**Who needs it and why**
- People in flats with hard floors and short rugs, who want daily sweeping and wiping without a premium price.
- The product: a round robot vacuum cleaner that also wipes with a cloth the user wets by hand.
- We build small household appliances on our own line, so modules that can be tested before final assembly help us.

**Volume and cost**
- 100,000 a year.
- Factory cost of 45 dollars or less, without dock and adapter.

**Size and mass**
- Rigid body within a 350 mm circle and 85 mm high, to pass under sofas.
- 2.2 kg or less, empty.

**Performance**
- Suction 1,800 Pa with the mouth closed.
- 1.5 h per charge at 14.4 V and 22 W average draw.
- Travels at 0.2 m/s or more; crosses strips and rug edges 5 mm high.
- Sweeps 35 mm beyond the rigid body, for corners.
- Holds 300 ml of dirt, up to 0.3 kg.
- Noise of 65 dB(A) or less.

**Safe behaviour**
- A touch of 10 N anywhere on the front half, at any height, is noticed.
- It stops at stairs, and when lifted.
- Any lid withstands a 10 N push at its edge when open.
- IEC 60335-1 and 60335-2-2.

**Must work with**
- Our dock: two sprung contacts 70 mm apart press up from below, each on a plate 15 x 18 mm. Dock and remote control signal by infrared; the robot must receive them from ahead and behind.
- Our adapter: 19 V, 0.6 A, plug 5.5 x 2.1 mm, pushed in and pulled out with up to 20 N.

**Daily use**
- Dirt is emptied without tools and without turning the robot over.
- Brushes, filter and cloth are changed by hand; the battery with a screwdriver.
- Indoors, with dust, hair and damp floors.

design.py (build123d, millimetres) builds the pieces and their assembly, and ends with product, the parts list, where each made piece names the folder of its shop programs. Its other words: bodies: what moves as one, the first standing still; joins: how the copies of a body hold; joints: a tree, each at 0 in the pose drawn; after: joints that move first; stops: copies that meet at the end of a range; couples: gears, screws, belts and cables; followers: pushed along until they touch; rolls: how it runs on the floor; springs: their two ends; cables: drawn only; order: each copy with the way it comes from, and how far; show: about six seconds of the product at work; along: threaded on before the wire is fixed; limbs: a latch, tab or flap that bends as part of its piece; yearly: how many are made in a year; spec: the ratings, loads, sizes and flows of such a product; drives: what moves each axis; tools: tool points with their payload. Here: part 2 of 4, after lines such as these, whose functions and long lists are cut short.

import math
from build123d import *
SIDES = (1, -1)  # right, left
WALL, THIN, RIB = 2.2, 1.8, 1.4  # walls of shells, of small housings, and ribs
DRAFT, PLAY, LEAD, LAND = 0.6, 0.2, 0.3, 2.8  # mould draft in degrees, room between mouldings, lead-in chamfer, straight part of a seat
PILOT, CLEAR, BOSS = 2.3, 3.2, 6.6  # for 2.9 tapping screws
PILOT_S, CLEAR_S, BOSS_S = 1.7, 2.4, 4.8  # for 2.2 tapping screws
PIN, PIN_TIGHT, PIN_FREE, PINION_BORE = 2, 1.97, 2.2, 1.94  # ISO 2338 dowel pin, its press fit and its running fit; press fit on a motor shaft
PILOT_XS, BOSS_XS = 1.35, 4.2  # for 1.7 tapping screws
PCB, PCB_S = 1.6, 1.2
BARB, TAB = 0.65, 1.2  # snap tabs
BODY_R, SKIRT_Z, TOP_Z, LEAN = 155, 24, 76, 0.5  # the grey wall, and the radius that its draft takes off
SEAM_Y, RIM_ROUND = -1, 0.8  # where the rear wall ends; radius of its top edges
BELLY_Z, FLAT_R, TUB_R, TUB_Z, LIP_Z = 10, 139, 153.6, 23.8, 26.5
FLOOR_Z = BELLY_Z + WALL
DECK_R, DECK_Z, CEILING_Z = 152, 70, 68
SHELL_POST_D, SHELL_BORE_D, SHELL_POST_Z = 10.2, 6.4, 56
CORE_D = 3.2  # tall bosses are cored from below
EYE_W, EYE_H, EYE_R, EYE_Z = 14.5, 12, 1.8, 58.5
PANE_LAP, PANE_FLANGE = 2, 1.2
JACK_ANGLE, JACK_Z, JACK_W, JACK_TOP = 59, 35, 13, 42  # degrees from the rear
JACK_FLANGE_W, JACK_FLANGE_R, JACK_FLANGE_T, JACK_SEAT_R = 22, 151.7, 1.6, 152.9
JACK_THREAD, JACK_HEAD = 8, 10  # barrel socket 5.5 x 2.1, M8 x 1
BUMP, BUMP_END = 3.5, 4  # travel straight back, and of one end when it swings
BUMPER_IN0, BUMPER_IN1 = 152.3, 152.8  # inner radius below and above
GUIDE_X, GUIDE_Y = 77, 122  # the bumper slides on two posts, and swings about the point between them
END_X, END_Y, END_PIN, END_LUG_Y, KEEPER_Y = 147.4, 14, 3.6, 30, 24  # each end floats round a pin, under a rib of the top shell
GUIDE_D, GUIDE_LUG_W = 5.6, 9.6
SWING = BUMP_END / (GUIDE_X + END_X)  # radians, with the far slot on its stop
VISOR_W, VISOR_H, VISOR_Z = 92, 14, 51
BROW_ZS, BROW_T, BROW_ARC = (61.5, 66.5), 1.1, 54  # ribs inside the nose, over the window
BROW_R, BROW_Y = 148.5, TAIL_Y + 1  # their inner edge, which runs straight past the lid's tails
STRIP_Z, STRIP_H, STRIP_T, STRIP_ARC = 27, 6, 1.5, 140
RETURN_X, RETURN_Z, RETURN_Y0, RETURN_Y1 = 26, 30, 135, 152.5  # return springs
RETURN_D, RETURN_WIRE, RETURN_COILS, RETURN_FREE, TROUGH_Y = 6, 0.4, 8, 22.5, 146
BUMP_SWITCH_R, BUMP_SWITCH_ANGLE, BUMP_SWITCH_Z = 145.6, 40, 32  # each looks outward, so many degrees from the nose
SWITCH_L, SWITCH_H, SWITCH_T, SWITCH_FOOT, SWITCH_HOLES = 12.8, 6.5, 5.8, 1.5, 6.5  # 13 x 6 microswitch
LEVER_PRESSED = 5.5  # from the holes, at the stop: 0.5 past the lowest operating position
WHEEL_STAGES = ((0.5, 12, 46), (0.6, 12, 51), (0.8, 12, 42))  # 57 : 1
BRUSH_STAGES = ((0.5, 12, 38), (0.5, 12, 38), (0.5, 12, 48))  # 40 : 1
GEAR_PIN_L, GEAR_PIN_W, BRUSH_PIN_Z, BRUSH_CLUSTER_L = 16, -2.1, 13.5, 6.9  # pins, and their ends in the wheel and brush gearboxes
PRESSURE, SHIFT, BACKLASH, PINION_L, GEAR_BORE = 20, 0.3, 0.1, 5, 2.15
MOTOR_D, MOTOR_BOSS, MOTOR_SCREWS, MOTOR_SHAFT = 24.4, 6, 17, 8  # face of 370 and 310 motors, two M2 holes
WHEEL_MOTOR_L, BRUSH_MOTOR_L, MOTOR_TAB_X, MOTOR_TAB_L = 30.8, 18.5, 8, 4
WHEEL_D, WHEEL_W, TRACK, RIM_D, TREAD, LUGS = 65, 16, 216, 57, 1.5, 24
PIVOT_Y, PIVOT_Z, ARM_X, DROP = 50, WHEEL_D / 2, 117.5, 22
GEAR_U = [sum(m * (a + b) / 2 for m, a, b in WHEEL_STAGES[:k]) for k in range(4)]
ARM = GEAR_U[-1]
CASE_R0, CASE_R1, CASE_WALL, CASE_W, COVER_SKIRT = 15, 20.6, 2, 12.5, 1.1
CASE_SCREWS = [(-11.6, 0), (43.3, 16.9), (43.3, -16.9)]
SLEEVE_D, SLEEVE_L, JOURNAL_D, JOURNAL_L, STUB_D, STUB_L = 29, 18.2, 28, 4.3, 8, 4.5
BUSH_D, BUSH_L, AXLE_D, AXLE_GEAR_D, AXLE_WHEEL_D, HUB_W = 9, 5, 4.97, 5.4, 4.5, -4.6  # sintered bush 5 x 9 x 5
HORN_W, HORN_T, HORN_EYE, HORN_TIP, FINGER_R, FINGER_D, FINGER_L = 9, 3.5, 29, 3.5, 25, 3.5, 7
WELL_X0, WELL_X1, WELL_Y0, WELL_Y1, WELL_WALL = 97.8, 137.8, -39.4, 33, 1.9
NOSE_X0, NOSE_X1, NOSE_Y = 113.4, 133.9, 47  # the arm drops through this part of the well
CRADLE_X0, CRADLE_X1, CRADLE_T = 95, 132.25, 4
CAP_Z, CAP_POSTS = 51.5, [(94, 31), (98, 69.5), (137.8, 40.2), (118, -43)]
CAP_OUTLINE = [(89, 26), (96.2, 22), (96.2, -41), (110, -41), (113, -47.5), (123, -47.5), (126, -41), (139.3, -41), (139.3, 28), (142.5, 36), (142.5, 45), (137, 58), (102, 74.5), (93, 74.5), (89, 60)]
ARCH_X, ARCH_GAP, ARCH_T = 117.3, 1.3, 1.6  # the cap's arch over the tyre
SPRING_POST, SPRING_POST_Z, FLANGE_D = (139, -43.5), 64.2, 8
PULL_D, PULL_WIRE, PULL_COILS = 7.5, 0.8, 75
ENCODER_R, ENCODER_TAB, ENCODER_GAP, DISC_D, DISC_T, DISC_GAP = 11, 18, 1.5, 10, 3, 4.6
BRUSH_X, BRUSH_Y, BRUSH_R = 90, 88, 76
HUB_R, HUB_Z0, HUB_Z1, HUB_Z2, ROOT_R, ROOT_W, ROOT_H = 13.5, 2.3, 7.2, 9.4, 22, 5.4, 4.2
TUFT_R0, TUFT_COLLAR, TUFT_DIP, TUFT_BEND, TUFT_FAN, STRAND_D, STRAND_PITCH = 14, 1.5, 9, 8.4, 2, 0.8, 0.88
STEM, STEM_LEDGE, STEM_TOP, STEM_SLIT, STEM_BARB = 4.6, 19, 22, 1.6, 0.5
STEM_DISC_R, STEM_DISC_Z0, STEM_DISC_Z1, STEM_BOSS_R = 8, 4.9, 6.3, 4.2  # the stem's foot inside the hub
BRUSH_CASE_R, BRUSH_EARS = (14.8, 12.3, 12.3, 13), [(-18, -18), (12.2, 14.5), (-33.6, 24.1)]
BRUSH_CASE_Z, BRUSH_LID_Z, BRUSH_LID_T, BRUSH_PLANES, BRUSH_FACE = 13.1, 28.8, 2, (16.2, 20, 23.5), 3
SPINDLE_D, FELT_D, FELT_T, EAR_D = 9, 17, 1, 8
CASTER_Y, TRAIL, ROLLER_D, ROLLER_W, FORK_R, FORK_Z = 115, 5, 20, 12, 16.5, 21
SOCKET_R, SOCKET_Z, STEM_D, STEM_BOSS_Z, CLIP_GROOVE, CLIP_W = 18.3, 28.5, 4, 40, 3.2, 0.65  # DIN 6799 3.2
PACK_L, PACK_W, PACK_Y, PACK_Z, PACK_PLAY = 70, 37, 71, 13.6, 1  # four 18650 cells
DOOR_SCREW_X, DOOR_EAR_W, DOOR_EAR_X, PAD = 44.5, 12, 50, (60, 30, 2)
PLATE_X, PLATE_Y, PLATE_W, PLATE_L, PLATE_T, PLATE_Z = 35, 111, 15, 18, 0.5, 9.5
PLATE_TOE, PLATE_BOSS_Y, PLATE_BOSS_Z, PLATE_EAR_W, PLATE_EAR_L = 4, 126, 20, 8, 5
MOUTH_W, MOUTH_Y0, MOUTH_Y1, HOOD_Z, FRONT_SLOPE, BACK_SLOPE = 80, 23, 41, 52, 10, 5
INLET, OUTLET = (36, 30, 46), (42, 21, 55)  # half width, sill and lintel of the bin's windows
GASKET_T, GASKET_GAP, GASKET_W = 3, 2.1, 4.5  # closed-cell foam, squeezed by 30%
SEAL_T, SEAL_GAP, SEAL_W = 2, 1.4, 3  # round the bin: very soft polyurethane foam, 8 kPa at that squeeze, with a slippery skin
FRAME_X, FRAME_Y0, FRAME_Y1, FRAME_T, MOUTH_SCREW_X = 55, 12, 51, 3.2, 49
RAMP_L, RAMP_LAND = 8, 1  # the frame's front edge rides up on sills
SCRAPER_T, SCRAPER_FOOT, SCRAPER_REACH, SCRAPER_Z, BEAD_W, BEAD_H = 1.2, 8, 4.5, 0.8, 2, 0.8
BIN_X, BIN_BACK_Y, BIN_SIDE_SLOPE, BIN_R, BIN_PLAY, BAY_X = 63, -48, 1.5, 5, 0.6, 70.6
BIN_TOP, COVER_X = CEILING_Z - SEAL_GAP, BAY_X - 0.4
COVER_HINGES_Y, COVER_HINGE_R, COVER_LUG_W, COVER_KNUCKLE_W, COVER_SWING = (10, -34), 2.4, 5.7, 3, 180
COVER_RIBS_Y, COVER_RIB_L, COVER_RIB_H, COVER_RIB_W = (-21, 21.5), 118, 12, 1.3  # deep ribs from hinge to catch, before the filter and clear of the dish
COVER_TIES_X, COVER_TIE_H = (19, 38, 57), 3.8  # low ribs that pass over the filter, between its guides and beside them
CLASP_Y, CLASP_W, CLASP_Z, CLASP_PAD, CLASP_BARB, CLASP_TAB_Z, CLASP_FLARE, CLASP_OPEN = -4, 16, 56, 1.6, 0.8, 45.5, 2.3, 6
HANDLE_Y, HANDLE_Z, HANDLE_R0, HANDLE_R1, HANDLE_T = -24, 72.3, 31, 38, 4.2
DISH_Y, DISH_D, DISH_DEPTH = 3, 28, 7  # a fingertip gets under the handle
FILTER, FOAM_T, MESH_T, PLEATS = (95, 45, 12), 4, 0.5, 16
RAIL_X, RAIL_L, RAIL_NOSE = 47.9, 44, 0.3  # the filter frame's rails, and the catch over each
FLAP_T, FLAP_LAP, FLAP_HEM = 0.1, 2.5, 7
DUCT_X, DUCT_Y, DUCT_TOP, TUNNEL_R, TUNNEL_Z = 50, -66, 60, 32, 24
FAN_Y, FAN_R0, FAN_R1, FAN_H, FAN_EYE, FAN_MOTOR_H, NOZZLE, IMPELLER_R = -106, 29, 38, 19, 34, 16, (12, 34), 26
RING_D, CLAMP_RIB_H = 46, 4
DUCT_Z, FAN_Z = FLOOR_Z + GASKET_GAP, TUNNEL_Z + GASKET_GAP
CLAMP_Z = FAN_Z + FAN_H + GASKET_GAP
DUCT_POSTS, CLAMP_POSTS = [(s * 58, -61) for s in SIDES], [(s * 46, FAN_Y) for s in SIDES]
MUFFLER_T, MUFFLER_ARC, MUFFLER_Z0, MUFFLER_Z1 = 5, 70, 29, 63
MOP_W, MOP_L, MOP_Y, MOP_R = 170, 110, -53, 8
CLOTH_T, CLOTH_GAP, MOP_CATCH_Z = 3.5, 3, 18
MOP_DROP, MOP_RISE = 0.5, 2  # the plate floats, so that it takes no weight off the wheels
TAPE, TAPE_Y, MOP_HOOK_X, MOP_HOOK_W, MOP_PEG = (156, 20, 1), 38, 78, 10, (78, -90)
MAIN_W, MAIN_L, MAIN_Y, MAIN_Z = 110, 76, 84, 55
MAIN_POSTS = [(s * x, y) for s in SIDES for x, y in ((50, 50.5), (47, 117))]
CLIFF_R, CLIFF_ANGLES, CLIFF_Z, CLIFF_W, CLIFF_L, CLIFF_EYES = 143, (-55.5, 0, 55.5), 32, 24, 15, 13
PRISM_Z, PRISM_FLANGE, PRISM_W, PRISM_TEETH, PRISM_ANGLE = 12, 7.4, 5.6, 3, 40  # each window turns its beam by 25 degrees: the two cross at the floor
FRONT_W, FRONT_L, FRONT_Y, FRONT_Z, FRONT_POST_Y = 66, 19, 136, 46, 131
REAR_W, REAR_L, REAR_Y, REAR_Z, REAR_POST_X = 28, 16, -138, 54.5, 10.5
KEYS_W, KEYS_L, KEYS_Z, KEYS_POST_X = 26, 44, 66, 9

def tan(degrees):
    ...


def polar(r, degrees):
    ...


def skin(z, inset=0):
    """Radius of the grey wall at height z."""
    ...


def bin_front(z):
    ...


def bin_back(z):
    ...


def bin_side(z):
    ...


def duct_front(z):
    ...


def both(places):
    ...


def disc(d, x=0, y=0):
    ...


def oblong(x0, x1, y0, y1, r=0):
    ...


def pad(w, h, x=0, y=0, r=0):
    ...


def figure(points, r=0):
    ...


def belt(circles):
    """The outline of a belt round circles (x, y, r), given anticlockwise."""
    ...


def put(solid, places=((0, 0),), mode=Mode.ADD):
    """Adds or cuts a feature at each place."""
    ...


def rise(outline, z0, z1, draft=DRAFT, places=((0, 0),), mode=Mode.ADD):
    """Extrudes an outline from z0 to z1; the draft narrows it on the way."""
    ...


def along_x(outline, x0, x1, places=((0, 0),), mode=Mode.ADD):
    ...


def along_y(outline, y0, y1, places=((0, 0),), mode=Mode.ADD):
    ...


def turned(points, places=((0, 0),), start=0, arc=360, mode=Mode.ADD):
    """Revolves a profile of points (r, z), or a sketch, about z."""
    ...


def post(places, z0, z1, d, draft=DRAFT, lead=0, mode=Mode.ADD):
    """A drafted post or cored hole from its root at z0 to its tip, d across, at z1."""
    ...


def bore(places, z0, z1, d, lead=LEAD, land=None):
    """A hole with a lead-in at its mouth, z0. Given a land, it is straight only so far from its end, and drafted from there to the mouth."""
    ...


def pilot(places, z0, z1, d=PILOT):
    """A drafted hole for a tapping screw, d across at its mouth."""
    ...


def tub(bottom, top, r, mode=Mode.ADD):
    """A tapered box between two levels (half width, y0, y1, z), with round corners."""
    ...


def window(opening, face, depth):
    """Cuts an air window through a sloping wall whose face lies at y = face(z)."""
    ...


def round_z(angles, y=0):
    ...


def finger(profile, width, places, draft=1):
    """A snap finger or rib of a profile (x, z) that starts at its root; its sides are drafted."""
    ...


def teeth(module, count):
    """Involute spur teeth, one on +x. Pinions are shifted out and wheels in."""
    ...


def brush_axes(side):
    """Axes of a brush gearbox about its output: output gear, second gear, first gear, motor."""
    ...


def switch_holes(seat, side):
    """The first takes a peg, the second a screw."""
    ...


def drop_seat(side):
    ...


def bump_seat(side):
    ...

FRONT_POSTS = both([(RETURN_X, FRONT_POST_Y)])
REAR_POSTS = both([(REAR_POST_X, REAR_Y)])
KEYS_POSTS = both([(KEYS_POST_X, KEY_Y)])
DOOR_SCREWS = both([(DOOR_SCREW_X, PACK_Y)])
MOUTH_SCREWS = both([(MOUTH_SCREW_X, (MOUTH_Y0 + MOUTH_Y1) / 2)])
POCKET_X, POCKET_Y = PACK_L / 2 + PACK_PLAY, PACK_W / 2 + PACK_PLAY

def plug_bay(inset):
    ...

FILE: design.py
def make_bumper():
    """Drawn about its own centre, which lies one travel ahead of the body's."""
    inside = lambda x: math.sqrt((BUMPER_IN0 + 1) ** 2 - x**2)
    with BuildPart() as bumper:
        with BuildSketch() as wall:
            Polygon((BUMPER_IN0, SKIRT_Z), (BODY_R, SKIRT_Z), (skin(TOP_Z), TOP_Z), (BUMPER_IN1, TOP_Z), align=None)
            fillet(wall.vertices().group_by(Axis.Y)[-1], RIM_ROUND)
        turned(wall.sketch, start=-2, arc=184)
        along_x(figure([(0, SKIRT_Z), (0.6, TOP_Z), (-6, TOP_Z), (-6, SKIRT_Z)]), -BODY_R - 1, BODY_R + 1, mode=Mode.SUBTRACT)
        # Ribs that stiffen the nose, so that a hit on its top edge reaches the switches
        brow = [(r, s * (BROW_T / 2 - (BUMPER_IN1 - r) * tan(DRAFT))) for s in SIDES for r in (BROW_Y - 1, BUMPER_IN0 + 1)[::s]]
        turned(brow, [(0, 0, z) for z in BROW_ZS], 90 - BROW_ARC / 2, BROW_ARC)
        rise(disc(2 * BROW_R) & oblong(-BODY_R, BODY_R, 0, BROW_Y), VISOR_Z, TOP_Z, 0, mode=Mode.SUBTRACT)
        # Window, slotted lugs, spring pegs and the pads that press the switches
        along_y(pad(VISOR_W + PLAY, VISOR_H + PLAY, 0, VISOR_Z, EYE_R), BODY_R - 20, BODY_R + 1, mode=Mode.SUBTRACT)
        within, float_x = disc(2 * BUMPER_IN0 + 2), SWING * (GUIDE_Y - END_Y) + END_PIN / 2 + 0.15
        ahead, behind = BUMP_END + END_PIN / 2, SWING * (END_X - GUIDE_X) + END_PIN / 2 + 0.1  # from the end pin to the ends of its window
        for s in SIDES:
            y = GUIDE_Y - BUMP
            rise(oblong(s * (GUIDE_X - GUIDE_LUG_W / 2), s * (GUIDE_X + GUIDE_LUG_W / 2), y - 5.5, BODY_R, 2) & within, SKIRT_Z, SKIRT_Z + WALL, 0)
            rise(pad(GUIDE_D + 0.4, GUIDE_D + BUMP + 0.05, s * GUIDE_X, y + BUMP / 2, GUIDE_D / 2), SKIRT_Z, SKIRT_Z + WALL, 0, mode=Mode.SUBTRACT)
            y = END_Y - BUMP
            rise(oblong(s * (END_X - float_x - 1.5), s * (BODY_R + 2), y - behind - 3, END_LUG_Y - BUMP, 2) & within, SKIRT_Z, SKIRT_Z + WALL, 0)
            rise(oblong(s * (END_X - float_x), s * (END_X + float_x), y - behind, y + ahead + 0.05, END_PIN / 2), SKIRT_Z, SKIRT_Z + WALL, 0, mode=Mode.SUBTRACT)
            seat = RETURN_Y1 - BUMP
            along_y(disc(RETURN_D + 1, s * RETURN_X, RETURN_Z), seat, inside(RETURN_X) + 0.4)
            along_y(disc(RETURN_D - 1.4, s * RETURN_X, RETURN_Z), seat - 3, seat)
            rise(oblong(-s * 1.5, -s * 7.5, LEVER_PRESSED - 0.1, BUMPER_IN0 + 1 - BUMP_SWITCH_R), SKIRT_Z, BUMP_SWITCH_Z + SWITCH_T, places=[bump_seat(s)])
    return bumper.part


def make_bumper_strip():
    with BuildPart() as strip:
        turned(oblong(skin(STRIP_Z + STRIP_H / 2), skin(STRIP_Z + STRIP_H / 2) + STRIP_T, 0, STRIP_H), arc=STRIP_ARC)
    return strip.part


def make_cliff_window():
    """Closes a cliff sensor's shaft from below. Its prisms turn the beam toward +x"""
    pitch = PRISM_W / PRISM_TEETH
    saw = [(-PRISM_W / 2 + k * pitch + x, PANE_FLANGE + z) for k in range(PRISM_TEETH) for x, z in ((0, 0), (pitch - 0.1, (pitch - 0.1) * tan(PRISM_ANGLE)))]
    with BuildPart() as glass:
        rise(pad(PRISM_FLANGE, PRISM_FLANGE), 0, PANE_FLANGE, 0)
        along_y(figure([*saw, (PRISM_W / 2, PANE_FLANGE), (0, PANE_FLANGE / 2)]), -PRISM_W / 2, PRISM_W / 2)
    return glass.part


def make_jack_plate():
    """Black plate in the notch of the rear wall; x points outward."""
    with BuildPart() as plate:
        along_x(oblong(-JACK_W / 2, JACK_W / 2, TUB_Z, JACK_TOP), JACK_FLANGE_R, skin(JACK_Z))
        along_x(oblong(-JACK_FLANGE_W / 2, JACK_FLANGE_W / 2, TUB_Z, JACK_TOP + 2, 1), JACK_FLANGE_R - JACK_FLANGE_T, JACK_FLANGE_R)
        along_x(disc(JACK_THREAD + PLAY, 0, JACK_Z), DECK_R - 5, BODY_R, mode=Mode.SUBTRACT)
        along_x(disc(JACK_HEAD + PLAY, 0, JACK_Z), JACK_SEAT_R, BODY_R, mode=Mode.SUBTRACT)
    return plate.part


def countersink(places, z):
    turned([(0, z), (2.9, z), (CLEAR / 2, z + 2.9 - CLEAR / 2), (CLEAR / 2, z + FRAME_T), (0, z + FRAME_T)], places, mode=Mode.SUBTRACT)


def make_battery_door():
    with BuildPart() as door:
        rise(pad(2 * POCKET_X - 0.5, 2 * POCKET_Y - 0.5, 0, PACK_Y, 1), BELLY_Z, FLOOR_Z, 0)
        rise(pad(2 * DOOR_EAR_X - 0.5, DOOR_EAR_W - 0.5, 0, PACK_Y, 2), BELLY_Z, FLOOR_Z, 0)
        rise(plug_bay(0.25) + plug_bay(0.25).moved(Pos(0, DOOR_EAR_W / 2)), BELLY_Z, FLOOR_Z, 0)
        countersink(DOOR_SCREWS, BELLY_Z)
    return door.part


def make_battery_pad():
    with BuildPart() as foam:
        rise(pad(*PAD[:2], r=2), 0, PAD[2], 0)
    return foam.part


def make_charging_plate():
    """A U that shows through the floor, with an ear for its screw and lead."""
    y, top, ear = PLATE_L / 2, PLATE_BOSS_Z - PLATE_Z, PLATE_BOSS_Y - PLATE_Y
    with BuildPart() as plate:
        with BuildSketch() as section:
            Polygon((-y, PLATE_TOE), (-y, 0), (y, 0), (y, top), (ear + PLATE_EAR_L, top), (ear + PLATE_EAR_L, top + PLATE_T), (y - PLATE_T, top + PLATE_T),
                    (y - PLATE_T, PLATE_T), (PLATE_T - y, PLATE_T), (PLATE_T - y, PLATE_TOE), align=None)
            corners = lambda *at: [v for v in section.vertices() if any(math.dist((v.X, v.Y), p) < 0.01 for p in at)]
            fillet(corners((-y, 0), (y, 0), (y - PLATE_T, top + PLATE_T)), 2 * PLATE_T)
            fillet(corners((PLATE_T - y, PLATE_T), (y - PLATE_T, PLATE_T), (y, top)), PLATE_T)
        along_x(section.sketch, -PLATE_W / 2, PLATE_W / 2)
        for s in SIDES:
            along_x(oblong(y - 2, 2 * ear, PLATE_TOE, 2 * top), s * PLATE_EAR_W / 2, s * PLATE_W, mode=Mode.SUBTRACT)
        post([(0, ear)], top, top + PLATE_T, CLEAR, 0, mode=Mode.SUBTRACT)
    return plate.part


# ---------------------------------------------------------------- wheels


def arm_outline(grow):
    return belt([(0, 0, CASE_R0 + grow), (ARM, 0, CASE_R1 + grow)])


IDLERS, AXLE = [(u, 0) for u in GEAR_U[1:3]], [(ARM, 0)]


def wheel_case(side):
    """Gearbox and swing arm in one, with the motor's sleeve and the horn for the spring and the drop stop."""
    up = -side
    with BuildPart() as case:
        rise(arm_outline(0), 0, CASE_W)
        rise(arm_outline(-THIN), CASE_W, CASE_WALL, mode=Mode.SUBTRACT)
        post(CASE_SCREWS, CASE_WALL, CASE_W, BOSS_S - PLAY)
        pilot(CASE_SCREWS, CASE_W, CASE_WALL + 1, PILOT_S)
        post([(0, 0)], 0, -SLEEVE_L, SLEEVE_D)
        post([(0, 0)], -SLEEVE_L, -SLEEVE_L - JOURNAL_L, JOURNAL_D - 0.1, 1, LEAD)
        post(IDLERS, 0, GEAR_PIN_W - 1.2, BOSS_S)
        post([(0, 0)], -SLEEVE_L - JOURNAL_L, 0, MOTOR_D + PLAY, mode=Mode.SUBTRACT)
        bore([(0, 0)], 0, CASE_WALL, MOTOR_BOSS + 0.1)
        bore([(0, s * MOTOR_SCREWS / 2) for s in SIDES], CASE_WALL, 0, PIN_FREE, 0.1)
        bore(IDLERS, CASE_WALL, GEAR_PIN_W, PIN_TIGHT, land=PIN)
        post(AXLE, 0, CASE_WALL - BUSH_L - 1.1, BUSH_D + 2 * THIN)
        bore(AXLE, CASE_WALL, CASE_WALL - BUSH_L, BUSH_D - 0.08, land=LAND)
        bore(AXLE, CASE_WALL - BUSH_L, -BUSH_L, AXLE_D + 1, 0.1)
        rise(oblong(-HORN_W / 2, HORN_W / 2, up * (CASE_R0 - RIB), up * (HORN_EYE + HORN_TIP), 1.5), 0, HORN_T)
        bore([(0, up * HORN_EYE)], HORN_T, 0, CLEAR_S)
        post([(0, up * FINGER_R)], 0, -FINGER_L, FINGER_D - 0.05)
    return case.part


def make_right_wheel_case():
    return wheel_case(1)


def make_left_wheel_case():
    return wheel_case(-1)


def make_wheel_cover():
    top = CASE_W + CASE_WALL
    with BuildPart() as cover:
        rise(arm_outline(COVER_SKIRT), CASE_W - 1.5, top)
        rise(arm_outline(0), CASE_W - 1.5, CASE_W, 0, mode=Mode.SUBTRACT)  # the skirt laps the case
        post([(0, 0)], top, top + STUB_L, STUB_D - 0.1, lead=LEAD)
        post([(0, 0)], top + STUB_L, top, STUB_D / 2, mode=Mode.SUBTRACT)
        post(IDLERS, top, top + 0.7, BOSS_S)
        bore(IDLERS, CASE_W, top - LEAD, PIN + 0.05)
        post(AXLE, top, CASE_W + BUSH_L + 1.1, BUSH_D + 2 * THIN)
        bore(AXLE, CASE_W, CASE_W + BUSH_L, BUSH_D - 0.08, land=LAND)
        bore(CASE_SCREWS, top, CASE_W, CLEAR_S, 0.1)
    return cover.part


def wheel_cap(side):
    """Roofs the wheel well and closes both cradles. The gearbox bears on its saddle right over the axle, the end of its slot stops the drop, and it carries the wheel-drop switch."""
    top, axle_y, skirt_x = CAP_Z + 2, PIVOT_Y - ARM, ARM_X + CASE_W - 2.1
    gearbox = lambda grow: belt([(axle_y, PIVOT_Z, CASE_R1 + grow), (PIVOT_Y, PIVOT_Z, CASE_R0 + grow)])
    domes = [(lambda grow: disc(WHEEL_D + 2 * (ARCH_GAP + grow), axle_y, PIVOT_Z), WELL_X0 + PLAY, ARCH_X), (gearbox, ARCH_X - 1, skirt_x + 1),
             (lambda grow: gearbox(grow + COVER_SKIRT + 0.4), skirt_x, NOSE_X1 + 0.6)]
    with BuildPart() as cap:
        rise(figure([(side * x, y) for x, y in CAP_OUTLINE], 2) - disc(BOSS + 1, side * SPRING_POST[0], SPRING_POST[1]), CAP_Z, top, 0)
        for wall, mode in ((ARCH_T, Mode.ADD), (0, Mode.SUBTRACT)):
            for profile, x0, x1 in domes:
                plan = rise(oblong(side * (x0 - wall), side * (x1 + wall), WELL_Y0, WELL_Y1), CAP_Z, DECK_Z, mode=Mode.PRIVATE)
                add(along_x(profile(wall), -BODY_R, BODY_R, mode=Mode.PRIVATE) & plan, mode=mode)
        for x, d in ((CRADLE_X0, JOURNAL_D), (CRADLE_X1, STUB_D)):
            rise(pad(CRADLE_T - 0.4, d + 2.9, side * (x + CRADLE_T / 2), PIVOT_Y + 0.2), CAP_Z, PIVOT_Z + (6 if d > STUB_D else 0.2))
            along_x(disc(d + LEAD, PIVOT_Y, PIVOT_Z), side * x, side * (x + CRADLE_T), mode=Mode.SUBTRACT)
        stop = PIVOT_Y - HORN_W / 2 / polar(1, DROP)[0] - (top - PIVOT_Z) * tan(DROP)
        rise(oblong(side * (ARM_X - 0.6), side * (ARM_X + HORN_T + 0.6), stop, PIVOT_Y + HORN_W / 2 + 0.6), CAP_Z, top, 0, mode=Mode.SUBTRACT)
        rise(oblong(side * (ARM_X - FINGER_L - 0.6), side * ARM_X, PIVOT_Y - FINGER_D, PIVOT_Y + FINGER_D), CAP_Z, top, 0, mode=Mode.SUBTRACT)
        peg, hole = switch_holes(drop_seat(side), side)
        post([peg], top, top + LAND, PIN - 0.1, 0, LEAD)
        post([hole], CAP_Z, top - 6, BOSS_XS)
        pilot([hole], top, top - 5, PILOT_XS)
        bore([(side * x, y) for x, y in CAP_POSTS], top, CAP_Z, CLEAR, 0.1)
    return cap.part


def make_right_wheel_cap():
    return wheel_cap(1)


def make_left_wheel_cap():
    return wheel_cap(-1)


def make_motor_pinion():
    with BuildPart() as pinion:
        rise(teeth(*WHEEL_STAGES[0][:2]), 0, PINION_L, 0)
        bore([(0, 0)], 0, PINION_L, PINION_BORE)
    return pinion.part


def cluster(stage, next_stage, face, length, hub):
    """A wheel with the next stage's pinion on it; the web is thinned on the far side."""
    module, _, count = stage
    with BuildPart() as gear:
        rise(teeth(module, count), 0, face, 0)
        rise(teeth(*next_stage[:2]), face, length, 0)
        rim = module * (count / 2 - 4.5)
        turned([(2.6, 0), (2.8, face - THIN), (rim - 0.2, face - THIN), (rim, 0)], mode=Mode.SUBTRACT)
        if hub:
            post([(0, 0)], 0, -hub, 5)
        bore([(0, 0)], length, -hub, GEAR_BORE)
    return gear.part


def make_first_gear():
    return cluster(*WHEEL_STAGES[:2], 3.5, 9.3, 0.8)


def make_second_gear():
    return cluster(*WHEEL_STAGES[1:], 3.7, 9.8, 0.3)


def make_axle_gear():
    module, _, count = WHEEL_STAGES[2]
    z0, rim = CASE_WALL + 0.7, module * (count / 2 - 4)
    with BuildPart() as gear:
        rise(teeth(module, count), z0, z0 + PINION_L, 0)
        for face, web in ((z0, z0 + 1.4), (z0 + PINION_L, z0 + PINION_L - 1.4)):
            turned([(0, face), (0, web), (rim - 0.2, web), (rim, face)], mode=Mode.SUBTRACT)
        for end in (CASE_WALL + PLAY, CASE_W - PLAY):
            post([(0, 0)], z0 + 2, end, AXLE_GEAR_D + 4)
        for end in (CASE_WALL + PLAY, CASE_W - PLAY):
            bore([(0, 0)], end, (CASE_WALL + CASE_W) / 2, AXLE_GEAR_D - 0.09, land=LAND / 2)
    return gear.part


WHEEL_W0 = (TRACK - WHEEL_W) / 2 - ARM_X  # the wheel's closed side, in the arm
AXLE_PROFILE = [(0, WHEEL_W0 + 1.5), (AXLE_WHEEL_D / 2 - LEAD, WHEEL_W0 + 1.5), (AXLE_WHEEL_D / 2, WHEEL_W0 + 1.5 + LEAD), (AXLE_WHEEL_D / 2, HUB_W), (AXLE_D / 2, HUB_W + LEAD),
                (AXLE_D / 2, CASE_WALL + PLAY), (AXLE_GEAR_D / 2, CASE_WALL + 0.6), (AXLE_GEAR_D / 2, CASE_W - 0.6), (AXLE_D / 2, CASE_W - PLAY),
                (AXLE_D / 2, CASE_W + BUSH_L - 0.6), (AXLE_D / 2 - LEAD, CASE_W + BUSH_L - LEAD), (0, CASE_W + BUSH_L - LEAD)]


def make_axle():
    """Knurled where wheel and gear sit."""
    with BuildPart() as axle:
        turned(AXLE_PROFILE)
    return axle.part


RIM = [(RIM_D / 2 + r, WHEEL_W / 2 + z) for r, z in ((-0.1, -WHEEL_W / 2), (0, -0.8), (1, -0.7), (1, 0.7), (0, 0.8), (-0.1, WHEEL_W / 2))]  # a bead keys the tyre

def make_wheel_hub():
    """A dish that opens toward the gearbox and shields its bush."""
    r, boss = RIM_D / 2, HUB_W - WHEEL_W0
    with BuildPart() as hub:
        turned([(0, 0), *RIM, (r - 1.7, WHEEL_W), (r - 1.9, WALL), (0, WALL)])
        post([(0, 0)], WALL, boss, AXLE_WHEEL_D + 2 * WALL)
        rise(oblong(AXLE_WHEEL_D / 2, r - 1, -RIB / 2, RIB / 2), WALL, boss - 4, places=round_z(range(0, 360, 60)))
        bore([(0, 0)], boss, 1.3, AXLE_WHEEL_D - 0.08, land=2 * LAND)
    return hub.part


def make_tyre():
    """Two staggered rows of shallow lugs, moulded over the hub."""
    r, step = WHEEL_D / 2, 360 / LUGS
    with BuildPart() as tyre:
        turned([(r - 0.8, 0), (r, 0.8), (r, WHEEL_W - 0.8), (r - 0.8, WHEEL_W), *RIM[::-1]])
        for z, turn in ((0, step / 4), (WHEEL_W, -step / 4)):
            rise(pad(2 * TREAD, 2.8, r), z, WHEEL_W / 2, places=round_z([turn + k * step for k in range(LUGS)]), mode=Mode.SUBTRACT)
    return tyre.part


HORN_HOOK = Vector(ARM_X + HORN_T / 2, PIVOT_Y - HORN_W / 2, PIVOT_Z + HORN_EYE)
POST_HOOK = Vector(SPRING_POST[0] - 1, SPRING_POST[1] + FLANGE_D / 2, SPRING_POST_Z - 1)
PULL_L = round((HORN_HOOK - POST_HOOK).length - 0.1, 1)


def coil(d, wire, length):
    with BuildPart() as spring:
        turned(oblong(d / 2 - wire, d / 2, 0, length))
    return spring.part


def make_wheel_spring():
    """A full loop, 6.8 long, goes round the post's neck and a half loop, 3.3 long, through the horn's eye."""
    return coil(PULL_D, PULL_WIRE, PULL_L)


def make_bumper_spring():
    return coil(RETURN_D, RETURN_WIRE, RETURN_Y1 - RETURN_Y0)


# ---------------------------------------------------------------- caster

CHEEK_X = ROLLER_W / 2 + 0.5
CASTER_PIN_L, THROAT, JAW_L = 18, 1.6, 7
STEM_Z0, STEM_Z1, CLIP_Z = FORK_Z + 1.2, STEM_BOSS_Z + 2.5, STEM_BOSS_Z + LEAD


def axle_seat():
    """The cut in a cheek, about the roller's pin: a seat that opens downward past the nose of a sprung jaw, so that the roller pulls out by hand."""
    r = PIN_FREE / 2
    way_in = figure([(-r, 0), (-r, -1.5), (-r - 0.7, -4.5), (2, -4.5), (THROAT - r, -1.5), (THROAT - r, -0.9), (r, -0.3), (r, 0)])
    return disc(PIN_FREE) + way_in + oblong(0.7, 1.7, -0.3, JAW_L) + oblong(3, 4, -4.5, JAW_L)


def make_caster_fork():
    with BuildPart() as fork:
        post([(0, 0)], FORK_Z, FORK_Z + WALL, 2 * FORK_R)
        post([(0, 0)], FORK_Z + WALL, SOCKET_Z, STEM_D + 2 * WALL)
        rise(oblong(STEM_D, FORK_R - 2, -RIB / 2, RIB / 2), FORK_Z + WALL, FORK_Z + WALL + 2.5, places=round_z(range(45, 360, 90)))
        bore([(0, 0)], SOCKET_Z, STEM_Z0, STEM_D - 0.08)
        cheek = belt([(-TRAIL, ROLLER_D / 2, 4), (6, FORK_Z, 5), (-7, FORK_Z, 6)]) & oblong(-FORK_R, FORK_R, 0, FORK_Z + 1)
        for s in SIDES:
            add(along_x(cheek - Pos(-TRAIL, ROLLER_D / 2) * axle_seat(), 0, s * FORK_R, mode=Mode.PRIVATE)
                & rise(pad(2.8, 2 * FORK_R, s * (CHEEK_X + 1.2)), FORK_Z + 1, 0, mode=Mode.PRIVATE))
    return fork.part


def make_caster_roller():
    r, w = ROLLER_D / 2, ROLLER_W / 2
    with BuildPart() as roller:
        with BuildSketch() as profile:
            with BuildLine():
                ThreePointArc((r - 1.2, -w), (r, 0), (r - 1.2, w))
                half = [(r - 1.2, w), (r - 2.6, w), (r - 2.8, 1), (3, 1), (2.8, w + 0.3), (PINION_BORE / 2, w + 0.3)]
                Polyline(*half, *[(x, -z) for x, z in half[::-1]])
            make_face()
        turned(profile.sketch)
    return roller.part


STEM_PROFILE = [(0, STEM_Z0), (STEM_D / 2 - LEAD, STEM_Z0), (STEM_D / 2, STEM_Z0 + LEAD), (STEM_D / 2, STEM_Z1 - LEAD), (STEM_D / 2 - LEAD, STEM_Z1), (0, STEM_Z1)]


def make_caster_stem():
    with BuildPart() as stem:
        turned(STEM_PROFILE)
        turned(oblong(CLIP_GROOVE / 2, STEM_D, CLIP_Z, CLIP_Z + CLIP_W), mode=Mode.SUBTRACT)
    return stem.part


# ---------------------------------------------------------------- side brushes


def brush_outline(side, grow):
    return belt([(x, y, r + grow) for (x, y), r in zip(brush_axes(side), BRUSH_CASE_R)][::side])


def brush_ears(side, z0, z1):
    """Three screw ears, each tied to the nearest axis."""
    for x, y in BRUSH_EARS:
        near = min(brush_axes(side), key=lambda axis: math.dist(axis, (side * x, y)))
        rise(belt([(side * x, y, EAR_D / 2), (*near, EAR_D / 2)]), z0, z1, 0)
    bore([(side * x, y) for x, y in BRUSH_EARS], z1, z0, CLEAR, 0.1)


def brush_case(side):
    """Tray of the brush gearbox"""
    floor, axes = BRUSH_CASE_Z + THIN, brush_axes(side)
    with BuildPart() as case:
        rise(brush_outline(side, 0), BRUSH_LID_Z, BRUSH_CASE_Z)
        brush_ears(side, BRUSH_LID_Z - BRUSH_LID_T, BRUSH_LID_Z)
        rise(brush_outline(side, 0.1 - THIN), BRUSH_LID_Z, floor, mode=Mode.SUBTRACT)
        post(axes[:1], floor, BRUSH_PLANES[0] - 0.1, SPINDLE_D + 4)
        bore(axes[:1], BRUSH_PLANES[0] - 0.1, BRUSH_CASE_Z, SPINDLE_D + LEAD)
        for axis, plane in zip(axes[1:3], BRUSH_PLANES[1:]):
            top = plane + BRUSH_FACE - BRUSH_CLUSTER_L - 0.1
            post([axis], floor, top, BOSS_S - 0.4)
            post([axis], BRUSH_CASE_Z, FLOOR_Z + PLAY, BOSS_S)
            bore([axis], top, BRUSH_PIN_Z, PIN_TIGHT)
    return case.part


def make_right_brush_case():
    return brush_case(1)


def make_left_brush_case():
    return brush_case(-1)


def brush_motor_screws(side):
    x, y = brush_axes(side)[3]
    return [(x + s * MOTOR_SCREWS / 2, y) for s in SIDES]


def brush_cover(side):
    """Motor plate and upper bearings of the brush gearbox"""
    top, axes = BRUSH_LID_Z + BRUSH_LID_T, brush_axes(side)
    with BuildPart() as cover:
        rise(brush_outline(side, 0), BRUSH_LID_Z, top, 0)
        brush_ears(side, BRUSH_LID_Z, top)
        post(axes[:1], BRUSH_LID_Z, BRUSH_LID_Z - 2, SPINDLE_D + 3.2)
        bore(axes[:1], BRUSH_LID_Z - 2, BRUSH_LID_Z, SPINDLE_D + LEAD)
        for axis, plane in zip(axes[1:3], BRUSH_PLANES[1:]):
            post([axis], BRUSH_LID_Z, plane + BRUSH_FACE + PLAY, BOSS_S - 0.4)
            bore([axis], plane + BRUSH_FACE + PLAY, BRUSH_PIN_Z + GEAR_PIN_L + PLAY, PIN + 0.05)
        bore(axes[3:], top, BRUSH_LID_Z, MOTOR_BOSS + 0.1)
        bore(brush_motor_screws(side), BRUSH_LID_Z, top, PIN_FREE, 0.1)
    return cover.part


def make_right_brush_cover():
    return brush_cover(1)


def make_left_brush_cover():
    return brush_cover(-1)


def make_brush_gear():
    return cluster(*BRUSH_STAGES[:2], BRUSH_FACE, BRUSH_CLUSTER_L, 0)


def make_brush_spindle():
    """Output gear with the square socket for the brush's stem"""
    module, _, count = BRUSH_STAGES[2]
    z0, z1, low = BRUSH_PLANES[0], BRUSH_PLANES[0] + BRUSH_FACE, HUB_Z2 + PLAY
    with BuildPart() as gear:
        rise(teeth(module, count), z0, z1, 0)
        rim = module * (count / 2 - 4.5)
        turned([(0, z1), (0, z0 + THIN), (rim - 0.2, z0 + THIN), (rim, z1)], mode=Mode.SUBTRACT)
        post([(0, 0)], z0, low, SPINDLE_D - 0.1, lead=LEAD)
        post([(0, 0)], z0, BRUSH_LID_Z - PLAY, SPINDLE_D - 0.1, lead=LEAD)
        rise(pad(STEM + LEAD, STEM + LEAD), low, STEM_LEDGE, mode=Mode.SUBTRACT)
        post([(0, 0)], BRUSH_LID_Z, STEM_LEDGE, STEM + 2.2, 0.5, mode=Mode.SUBTRACT)
    return gear.part


def make_felt_washer():
    with BuildPart() as felt:
        turned(oblong(SPINDLE_D / 2, FELT_D / 2, 0, FELT_T))
    return felt.part


ARMS = [Rot(0, 0, a) * Pos(HUB_R, 0, HUB_Z1) * Rot(0, TUFT_DIP, 0) for a in (0, 120, 240)]
TUFT_ROOT = 4 * STRAND_PITCH, 3 * STRAND_PITCH - 0.1


def make_brush_stem():
    """The rigid core of a side brush: a split square stem on a pierced foot."""
    x = STEM / 2
    prong = [(x, HUB_Z2), (x - 0.05, STEM_LEDGE), (x + STEM_BARB, STEM_LEDGE + 0.55), (x + STEM_BARB, STEM_LEDGE + 0.9), (x - 0.6, STEM_TOP), (STEM_SLIT / 2 + 0.1, STEM_TOP), (STEM_SLIT / 2, HUB_Z2 + 2.5)]
    with BuildPart() as stem:
        rise(disc(2 * STEM_DISC_R), STEM_DISC_Z0, STEM_DISC_Z1, 0)
        post([(0, 0)], STEM_DISC_Z1, HUB_Z2, 2 * STEM_BOSS_R)
        along_y(figure(prong + [(-a, z) for a, z in prong[::-1]]), PLAY - x, x - PLAY)
        post([(0, 0)], STEM_DISC_Z0, HUB_Z2 - 0.6, CORE_D, mode=Mode.SUBTRACT)
        rise(disc(2, (STEM_DISC_R + STEM_BOSS_R) / 2), STEM_DISC_Z0, STEM_DISC_Z1, 0, round_z((60, 180, 300)), Mode.SUBTRACT)
    return stem.part


def make_brush_hub():
    """Soft domed hub with three elastic roots, moulded over the stem's foot and the tufts."""
    stem = make_brush_stem()
    with BuildPart() as hub:
        with BuildSketch() as dome:
            with BuildLine():
                TangentArc((STEM / 2, HUB_Z0), (HUB_R, HUB_Z1), tangent=(1, 0))
                Polyline((HUB_R, HUB_Z1), (HUB_R - 0.1, HUB_Z2), (HUB_R - 2.5, HUB_Z2), (HUB_R - 3, HUB_Z1 + 0.5), (STEM / 2 - 0.2, HUB_Z1 + 0.5), (STEM / 2, HUB_Z0))
            make_face()
        turned(dome.sketch)
        add(stem, mode=Mode.SUBTRACT)
        along_x(pad(ROOT_W, ROOT_H, r=1), -1.4, ROOT_R - HUB_R, ARMS)
        along_x(pad(*TUFT_ROOT), TUFT_R0 - HUB_R, ROOT_R, ARMS, Mode.SUBTRACT)
    return hub.part


def make_tuft():
    """Straight nylon bristles that fan out from a fused root, drawn as the floor bends them up by 4 mm."""
    root = ROOT_R - HUB_R + TUFT_COLLAR
    radius = (BRUSH_R - HUB_R - root + 0.5) / math.radians(TUFT_BEND)
    with BuildPart() as tuft:
        along_x(pad(TUFT_ROOT[0], TUFT_ROOT[1]), TUFT_R0 - HUB_R, root)
        strands = [Pos(root - 0.5, i * (STRAND_PITCH - 0.02), k * (STRAND_PITCH - 0.04)) * Rot(0, 0, (i + k / 4) * TUFT_FAN) for i in (-1.5, -0.5, 0.5, 1.5) for k in (-1, 0, 1)]
        put(revolve(Plane.YZ * disc(STRAND_D), Axis((0, 0, radius), (0, -1, 0)), TUFT_BEND, mode=Mode.PRIVATE), strands)
    return tuft.part


# ---------------------------------------------------------------- air way


def make_mouth_frame():
    z = BELLY_Z - FRAME_T
    with BuildPart() as frame:
        rise(oblong(-FRAME_X, FRAME_X, FRAME_Y0, FRAME_Y1, 6), z, BELLY_Z, 0)
        chamfer(frame.edges().group_by(Axis.Z)[0], 1.2)
        along_x(figure([(FRAME_Y1 - RAMP_L, z), (FRAME_Y1, z), (FRAME_Y1, BELLY_Z - RAMP_LAND)]), -FRAME_X, FRAME_X, mode=Mode.SUBTRACT)
        rise(oblong(-MOUTH_W / 2, MOUTH_W / 2, MOUTH_Y0, MOUTH_Y1), z, BELLY_Z, 0, mode=Mode.SUBTRACT)
        rise(oblong(-MOUTH_W / 2, MOUTH_W / 2, MOUTH_Y0 - SCRAPER_FOOT - PLAY, MOUTH_Y1), BELLY_Z - SCRAPER_T + PLAY, BELLY_Z, 0, mode=Mode.SUBTRACT)
        rise(pad(MOUTH_W, BEAD_W + 2 * PLAY, 0, MOUTH_Y0 - SCRAPER_FOOT + BEAD_W / 2), BELLY_Z - SCRAPER_T - BEAD_H, BELLY_Z, 0, mode=Mode.SUBTRACT)
        countersink(MOUTH_SCREWS, z)
    return frame.part


SCRAPER_PROFILE = [(-SCRAPER_FOOT, 0), (-SCRAPER_FOOT, -SCRAPER_T - BEAD_H), (BEAD_W - SCRAPER_FOOT, -SCRAPER_T - BEAD_H), (BEAD_W - SCRAPER_FOOT, -SCRAPER_T),
                   (0.1, -SCRAPER_T), (SCRAPER_REACH, SCRAPER_Z - BELLY_Z), (SCRAPER_REACH + 0.8, SCRAPER_Z - BELLY_Z), (SCRAPER_T, 0)]
SCRAPER_L = MOUTH_W - 0.6


def make_scraper():
    with BuildPart() as scraper:
        along_x(figure(SCRAPER_PROFILE), -SCRAPER_L / 2, SCRAPER_L / 2)
    return scraper.part


def bin_box(inset, z0, z1, mode):
    return tub(*[(bin_side(z) - inset, bin_back(z) + inset, bin_front(z) - inset, z) for z in (z0, z1)], BIN_R - inset, mode)


BIN_FLOOR = FLOOR_Z + THIN
CASSETTE = FILTER[0] + 0.4 + 2 * RIB, FILTER[1] + 0.4 + 2 * RIB, FILTER[2] + FOAM_T + MESH_T + RIB
SEAL_PLACE = Pos(0, bin_back(BIN_FLOOR) + THIN, BIN_FLOOR) * Rot(90 + BACK_SLOPE, 0, 0) * Pos(0, CASSETTE[1] / 2) * Rot(0, 180, 0)
CASSETTE_PLACE = Pos(0, GASKET_GAP) * SEAL_PLACE
SEAL = FILTER[0] + 3, FILTER[1] + 3  # lies under the filter's card rim and the frame's rim


RAIL = [(-RAIL_L / 2, CASSETTE[2] + 0.5), (RAIL_L / 2, CASSETTE[2] + 0.5 + RAIL_L * tan(BACK_SLOPE + DRAFT))]  # its edge stands upright in the bin
RAIL_TOP = (CASSETTE_PLACE * Pos(0, *RAIL[1])).position
CLASP_X = bin_side(BIN_TOP) + CLASP_PAD + 0.1
COVER_AXIS_Z = BIN_TOP - COVER_HINGE_R
COVER_AXIS_X = -(COVER_X + bin_side(2 * COVER_AXIS_Z - CEILING_Z)) / 2  # folded right back, the cover's edge meets the bin's wall
HANDLE_PIN_L = 12


def make_bin():
    """A wedge-shaped clear box that presses on both gaskets as it drops in. Two full-height guides hold the filter on its seal, and their noses keep it down."""
    y, z = RAIL_TOP.Y, RAIL_TOP.Z
    foot, top = y - (z - BIN_FLOOR) * tan(DRAFT), z + 3.5
    guide = [(foot, BIN_FLOOR), (y, z), (y - RAIL_NOSE, z + RAIL_NOSE), (y - RAIL_NOSE, z + 1), (y + 0.5, top), (y + 1.3, top), (foot + 2.5, BIN_FLOOR)]
    with BuildPart() as box:
        bin_box(0, FLOOR_Z, BIN_TOP, Mode.ADD)
        side, x, r = bin_side(BIN_TOP), COVER_AXIS_X, COVER_HINGE_R
        along_y(figure([(bin_side(CLASP_Z) - 1, CLASP_Z), (side + CLASP_PAD, CLASP_Z), (side + CLASP_PAD, CLASP_Z + 1), (side, BIN_TOP), (side - 1, BIN_TOP)]),
                CLASP_Y - CLASP_W / 2, CLASP_Y + CLASP_W / 2)
        lug = disc(2 * r, x, COVER_AXIS_Z) + oblong(x - r, 1 - side, COVER_AXIS_Z, BIN_TOP) + oblong(x, 1 - side, COVER_AXIS_Z - r, COVER_AXIS_Z) - disc(PIN_FREE, x, COVER_AXIS_Z)
        along_y(lug, -COVER_LUG_W / 2, COVER_LUG_W / 2, [(0, at) for at in COVER_HINGES_Y])
        bin_box(THIN, BIN_FLOOR, CEILING_Z, Mode.SUBTRACT)
        window(INLET, bin_front, -THIN - 1)
        window(OUTLET, bin_back, THIN + 1)
        finger(guide, 5.6, [Pos(s * (RAIL_X + 0.7), 0) * Rot(0, 0, 90) for s in SIDES], DRAFT)
        for s in SIDES:
            cheek = rise(oblong(s * (CASSETTE[0] / 2 + 0.4), s * (CASSETTE[0] / 2 + 2.7), bin_back(CEILING_Z) - 1, foot + 1.5), BIN_FLOOR, top, mode=Mode.PRIVATE)
            add(cheek & bin_box(THIN / 2, FLOOR_Z, BIN_TOP, Mode.PRIVATE))
    return box.part


def make_bin_cover():
    """Hinged at the left. At the right the seal presses the barb of its catch up against the bin's pad; a fingertip pulls the flared tab outward, and lifts."""
    hook = [(0.1, CEILING_Z), (0, CLASP_Z), (-0.1 - CLASP_BARB, CLASP_Z), (-0.1 - CLASP_BARB, CLASP_Z - 0.5), (0.2, CLASP_Z - 2.6), (CLASP_FLARE, CLASP_TAB_Z),
            (CLASP_FLARE + TAB + 0.1, CLASP_TAB_Z), (TAB + 0.2, CLASP_Z - 2.6), (TAB + 0.2, CEILING_Z)]
    with BuildPart() as cover:
        rise(oblong(-COVER_X, COVER_X, bin_back(CEILING_Z), bin_front(CEILING_Z), 3), CEILING_Z, DECK_Z, 0)
        # Ribs against the push of the seal
        rise(pad(COVER_RIB_L, COVER_RIB_W), CEILING_Z, CEILING_Z - COVER_RIB_H, places=[(0, y) for y in COVER_RIBS_Y])
        rise(oblong(-COVER_RIB_W / 2, COVER_RIB_W / 2, bin_back(BIN_TOP) + SEAL_W + 1.2, COVER_RIBS_Y[1]), CEILING_Z, CEILING_Z - COVER_TIE_H, places=both([(x, 0) for x in COVER_TIES_X]))
        for grow, mode in ((THIN, Mode.ADD), (0, Mode.SUBTRACT)):
            turned([(0, DECK_Z), (DISH_D / 2 + grow, DECK_Z), (DISH_D / 2 - 4 + grow / 2, DECK_Z - DISH_DEPTH - grow), (0, DECK_Z - DISH_DEPTH - grow)], [(0, DISH_Y)], mode=mode)
        finger([(CLASP_X + x, z) for x, z in hook], CLASP_W, [(0, CLASP_Y)])
        rise(oblong(CLASP_X - 1.4, CLASP_X + 0.1, CLASP_Y - CLASP_W / 2 - LEAD, CLASP_Y + CLASP_W / 2 + LEAD), CEILING_Z, DECK_Z, 0, mode=Mode.SUBTRACT)
        rise(oblong(CLASP_X + 0.1, CLASP_X + 2.3, CLASP_Y - CLASP_W + 2, CLASP_Y + CLASP_W - 2), DECK_Z, DECK_Z + 3.5)  # bridge over the hook's root
        x, r = COVER_AXIS_X, COVER_HINGE_R
        eye = disc(2 * r, x, COVER_AXIS_Z) + figure([(x - r, COVER_AXIS_Z), (x + r, COVER_AXIS_Z), (x + r + 0.1, CEILING_Z), (x - r - 0.1, CEILING_Z)])
        blank = rise(pad(2 * BODY_R, COVER_KNUCKLE_W), CEILING_Z, COVER_AXIS_Z - r, mode=Mode.PRIVATE)
        put(along_y(eye - disc(PIN_TIGHT, x, COVER_AXIS_Z), -COVER_KNUCKLE_W, COVER_KNUCKLE_W, mode=Mode.PRIVATE) & blank,
            [(0, at + s * (HANDLE_PIN_L - COVER_KNUCKLE_W) / 2) for at in COVER_HINGES_Y for s in SIDES])
        lug = disc(HANDLE_T, HANDLE_Y, HANDLE_Z) + oblong(HANDLE_Y - HANDLE_T / 2, HANDLE_Y + HANDLE_T / 2, DECK_Z, HANDLE_Z) - disc(PIN_TIGHT, HANDLE_Y, HANDLE_Z)
        for s in SIDES:
            along_x(lug, s * (HANDLE_R1 + LEAD), s * (HANDLE_R0 + HANDLE_PIN_L - 0.4))
    return cover.part


def bin_rim(inset):
    """x0, x1, y0, y1 and corner radius of the bin's rim."""
    return inset - bin_side(BIN_TOP), bin_side(BIN_TOP) - inset, bin_back(BIN_TOP) + inset, bin_front(BIN_TOP) - inset, BIN_R - inset


def make_cover_seal():
    with BuildPart() as seal:
        rise(oblong(*bin_rim(0)) - oblong(*bin_rim(SEAL_W)), 0, SEAL_T, 0)
    return seal.part


def make_bin_handle():
    with BuildPart() as handle:
        section = oblong(HANDLE_R0, HANDLE_R1, -HANDLE_T / 2, HANDLE_T / 2, 1.2)
        turned(section, [(0, 4)], arc=180)
        for s in SIDES:
            add(along_y(section, -HANDLE_T, 4, mode=Mode.PRIVATE).moved(Pos((s - 1) * (HANDLE_R0 + HANDLE_R1) / 2, 0))
                & along_x(pad(12, HANDLE_T + PLAY, 6 - HANDLE_T / 2, 0, HANDLE_T / 2), -BIN_X, BIN_X, mode=Mode.PRIVATE))
        along_x(disc(PIN_FREE), -BIN_X, BIN_X, mode=Mode.SUBTRACT)
    return handle.part


FLAP = 2 * (INLET[0] + FLAP_LAP), INLET[2] - INLET[1] + FLAP_LAP + FLAP_HEM


def make_inlet_flap():
    """Film that hangs over the inlet; its top hem is glued, and the air lifts the rest."""
    with BuildPart() as flap:
        rise(oblong(-FLAP[0] / 2, FLAP[0] / 2, FLAP_HEM - FLAP[1], FLAP_HEM, 2), 0, FLAP_T, 0)
    return flap.part


def make_filter_frame():
    """Holds mesh, foam and pleated filter. Its open side bears on the filter seal, its rails on the bin's guides, and a rib along its top is a finger grip."""
    w, h, depth = CASSETTE
    with BuildPart() as frame:
        rise(pad(w + 0.4, h, r=1.5), 0, depth)
        rise(pad(FILTER[0] + 0.5, FILTER[1] + 0.5), 0, depth - RIB, mode=Mode.SUBTRACT)
        with BuildSketch() as grid:
            with GridLocations(FILTER[0] / 4 - 0.5, FILTER[1] / 2 - 1, 4, 2):
                RectangleRounded(FILTER[0] / 4 - 3, FILTER[1] / 2 - 3.5, 1.5)
        rise(grid.sketch, depth - RIB, depth, 0, mode=Mode.SUBTRACT)
        finger([(RAIL[0][0], depth), *RAIL, (RAIL[1][0] + 0.1, depth)], THIN, [Pos(s * RAIL_X, 0) * Rot(0, 0, 90) for s in SIDES])
        rise(pad(24, RIB, 0, h / 2 - 1.5), depth, depth + 5)
    return frame.part


def filter_sheet(thickness):
    with BuildPart() as sheet:
        rise(pad(*FILTER[:2], r=1), 0, thickness, 0)
    return sheet.part


def make_filter_foam():
    return filter_sheet(FOAM_T)


def make_filter_mesh():
    return filter_sheet(MESH_T)


def gasket_size(opening):
    return 2 * opening[0], opening[2] - opening[1]


def gasket(w, h, thickness=SEAL_T):
    """A foam frame round an opening."""
    with BuildPart() as seal:
        rise(pad(w + 2 * SEAL_W, h + 2 * SEAL_W, r=2) - pad(w, h, r=1), 0, thickness, 0)
    return seal.part


def make_inlet_gasket():
    return gasket(*gasket_size(INLET))


def make_outlet_gasket():
    return gasket(*gasket_size(OUTLET))


def make_filter_seal():
    return gasket(*(size - 2 * SEAL_W for size in SEAL), GASKET_T)


def duct_box(inset, z0, z1, mode):
    return tub(*[(DUCT_X - inset - (z - FLOOR_Z) * tan(1), DUCT_Y + inset + (z - FLOOR_Z) * tan(1), duct_front(z) - inset, z) for z in (z0, z1)], 2.8 - inset, mode)


def tunnel(inset):
    return disc(2 * (TUNNEL_R - inset), 0, FAN_Y) + oblong(inset - TUNNEL_R, TUNNEL_R - inset, FAN_Y, DUCT_Y + 6)


def make_fan_duct():
    """Leads the air from the filter down and under the fan; the chassis floor and a gasket close it below."""
    with BuildPart() as duct:
        duct_box(0, DUCT_Z, DUCT_TOP, Mode.ADD)
        rise(tunnel(0), DUCT_Z, TUNNEL_Z, 1)
        post(DUCT_POSTS + CLAMP_POSTS, DUCT_Z, TUNNEL_Z, BOSS + 3.6)
        for x, y in (DUCT_POSTS[0], CLAMP_POSTS[0]):
            rise(pad(2 * x, THIN, 0, y), DUCT_Z, TUNNEL_Z - 2)
        turned(oblong(RING_D / 2 + LEAD, RING_D / 2 + LEAD + RIB, TUNNEL_Z, TUNNEL_Z + 1.5), [(0, FAN_Y)])
        duct_box(THIN, DUCT_Z, DUCT_TOP - THIN, Mode.SUBTRACT)
        rise(tunnel(THIN), DUCT_Z, TUNNEL_Z - THIN, 1, mode=Mode.SUBTRACT)
        window(OUTLET, duct_front, -THIN - 1)
        bore([(0, FAN_Y)], TUNNEL_Z, TUNNEL_Z - THIN, FAN_EYE + 1)
        post(DUCT_POSTS + CLAMP_POSTS, DUCT_Z, TUNNEL_Z - THIN, BOSS + 0.4, mode=Mode.SUBTRACT)
        bore(DUCT_POSTS + CLAMP_POSTS, TUNNEL_Z, TUNNEL_Z - THIN, CLEAR, 0.1)
    return duct.part


def duct_plan(inset):
    """Half width, front and back of the duct's box, and the radius of its tunnel."""
    return DUCT_X - inset, duct_front(DUCT_Z) - inset, DUCT_Y + inset, TUNNEL_R - inset


DUCT_GASKET = -THIN / 2, GASKET_W - THIN / 2  # its edges, inward from the duct's outer face


def make_duct_gasket():
    with BuildPart() as seal:
        for inset, mode in zip(DUCT_GASKET, (Mode.ADD, Mode.SUBTRACT)):
            x, front, back, _ = duct_plan(inset)
            rise(oblong(-x, x, back, front, 2) + tunnel(inset), 0, GASKET_T, 0, mode=mode)
    return seal.part


def make_fan_ring():
    with BuildPart() as ring:
        turned(oblong(FAN_EYE / 2, RING_D / 2, 0, GASKET_T))
    return ring.part


def make_fan_clamp():
    legs, stands, top = [(x, 0) for x, _ in CLAMP_POSTS], [(x, y - FAN_Y) for x, y in REAR_POSTS], CLAMP_Z + WALL
    with BuildPart() as clamp:
        outline = lambda inset: belt([(*legs[0], 6.5 - inset), (0, 0, RING_D / 2 + 3 - inset), (*legs[1], 6.5 - inset), (0, -0.01, RING_D / 2 + 3 - inset)])
        rise(outline(0), CLAMP_Z, top + CLAMP_RIB_H)
        rise(oblong(-REAR_W / 2, REAR_W / 2, REAR_Y - FAN_Y - 4, -FAN_EYE / 2, 3), CLAMP_Z, top, 0)  # shelf of the rear board
        post(stands, top, REAR_Z, BOSS_S)
        pilot(stands, REAR_Z, CLAMP_Z + 1.5, PILOT_S)
        rise(outline(RIB), top + CLAMP_RIB_H, top, mode=Mode.SUBTRACT)
        turned(oblong(RING_D / 2 + LEAD, RING_D / 2 + LEAD + RIB, CLAMP_Z - 1.5, CLAMP_Z))
        post(legs, CLAMP_Z, TUNNEL_Z, SHELL_BORE_D + 3.4)
        post(legs, top, TUNNEL_Z + 2, SHELL_BORE_D, mode=Mode.SUBTRACT)
        bore(legs, TUNNEL_Z + 2, TUNNEL_Z, CLEAR, 0.1)
        bore([(0, 0)], CLAMP_Z, top, FAN_EYE + 3)
    return clamp.part


MUFFLER_R = skin((MUFFLER_Z0 + MUFFLER_Z1) / 2, WALL)
MUFFLER_NOTCH = 9, EYE_Z - EYE_H / 2 - PANE_LAP - 1  # degrees wide, and the height of its floor


def make_exhaust_foam():
    """Open-cell foam behind the grille, with a notch for the rear window."""
    with BuildPart() as foam:
        turned(oblong(MUFFLER_R - MUFFLER_T, MUFFLER_R, MUFFLER_Z0, MUFFLER_Z1), arc=MUFFLER_ARC)
        turned(oblong(MUFFLER_R - 2 * MUFFLER_T, BODY_R, MUFFLER_NOTCH[1], TOP_Z), start=(MUFFLER_ARC - MUFFLER_NOTCH[0]) / 2, arc=MUFFLER_NOTCH[0], mode=Mode.SUBTRACT)
    return foam.part


# ---------------------------------------------------------------- mop


def make_mop_plate():
    """It lies on the floor by its own weight. Two pegs guide it and take the drag; two hooks with 45 degree ramps carry it when the robot is lifted, and let go at 12 N"""
    z0 = CLOTH_GAP + TAPE[2]
    z1, rim, ledge = z0 + 2, BELLY_Z - MOP_RISE, MOP_CATCH_Z + MOP_DROP
    with BuildPart() as plate:
        rise(pad(MOP_W, MOP_L, r=MOP_R), z0, rim)
        rise(pad(MOP_W - 2 * THIN, MOP_L - 2 * THIN, r=MOP_R - THIN), rim, z1, mode=Mode.SUBTRACT)
        rise(pad(RIB, MOP_L - THIN), z1, rim, places=[(x, 0) for x in range(-60, 61, 30)])
        pegs = both([(MOP_PEG[0], MOP_PEG[1] - MOP_Y)])
        post(pegs, z1, FLOOR_Z + MOP_DROP + 1, 3.7, lead=0.6)
        hook = [(0, z1), (0, ledge - 0.15), (0.15 + BARB, ledge + BARB), (0.15 + BARB, ledge + 1), (-0.2, ledge + 2.8), (0.1 - TAB, ledge + 2.8), (-TAB - 0.1, z1)]
        finger([(MOP_HOOK_X + x, z) for x, z in hook], MOP_HOOK_W, round_z((0, 180)))
        rise(oblong(MOP_HOOK_X, MOP_HOOK_X + 2.5, -MOP_HOOK_W / 2 - LEAD, MOP_HOOK_W / 2 + LEAD), z0, z1, 0, round_z((0, 180)), Mode.SUBTRACT)
    return plate.part


def make_mop_cloth():
    with BuildPart() as cloth:
        rise(pad(MOP_W, MOP_L, r=MOP_R), 0, CLOTH_T, 0)
    return cloth.part


# ---------------------------------------------------------------- boards

# Outline (x0, x1, y0, y1, corner radius), thickness and holes (x, y, d) of each board
MAIN = (-MAIN_W / 2, MAIN_W / 2, -MAIN_L / 2, MAIN_L / 2, 3), PCB, [(x, y - MAIN_Y, CLEAR) for x, y in MAIN_POSTS]
CLIFF = (-CLIFF_W / 2, CLIFF_W / 2, 4.5 - CLIFF_L, 4.5, 1), PCB, [(0, 0, CLEAR_S)]
FRONT = (-FRONT_W / 2, FRONT_W / 2, -FRONT_L / 2, FRONT_L / 2, 2), PCB, [(x, y - FRONT_Y, CLEAR) for x, y in FRONT_POSTS]
REAR = (-REAR_W / 2, REAR_W / 2, -REAR_L / 2, REAR_L / 2, 2), PCB, [(x, 0, CLEAR_S) for x, _ in REAR_POSTS]

KEYS = (-KEYS_W / 2, KEYS_W / 2, -KEYS_L / 2, KEYS_L / 2, 3), PCB, [(x, 0, CLEAR_S) for x, _ in KEYS_POSTS]
ENCODER = (-ENCODER_R, ENCODER_R, -ENCODER_R, ENCODER_TAB, 4), PCB_S, [(0, 0, 4), *[(s * MOTOR_TAB_X, 0, 2.2) for s in SIDES]]
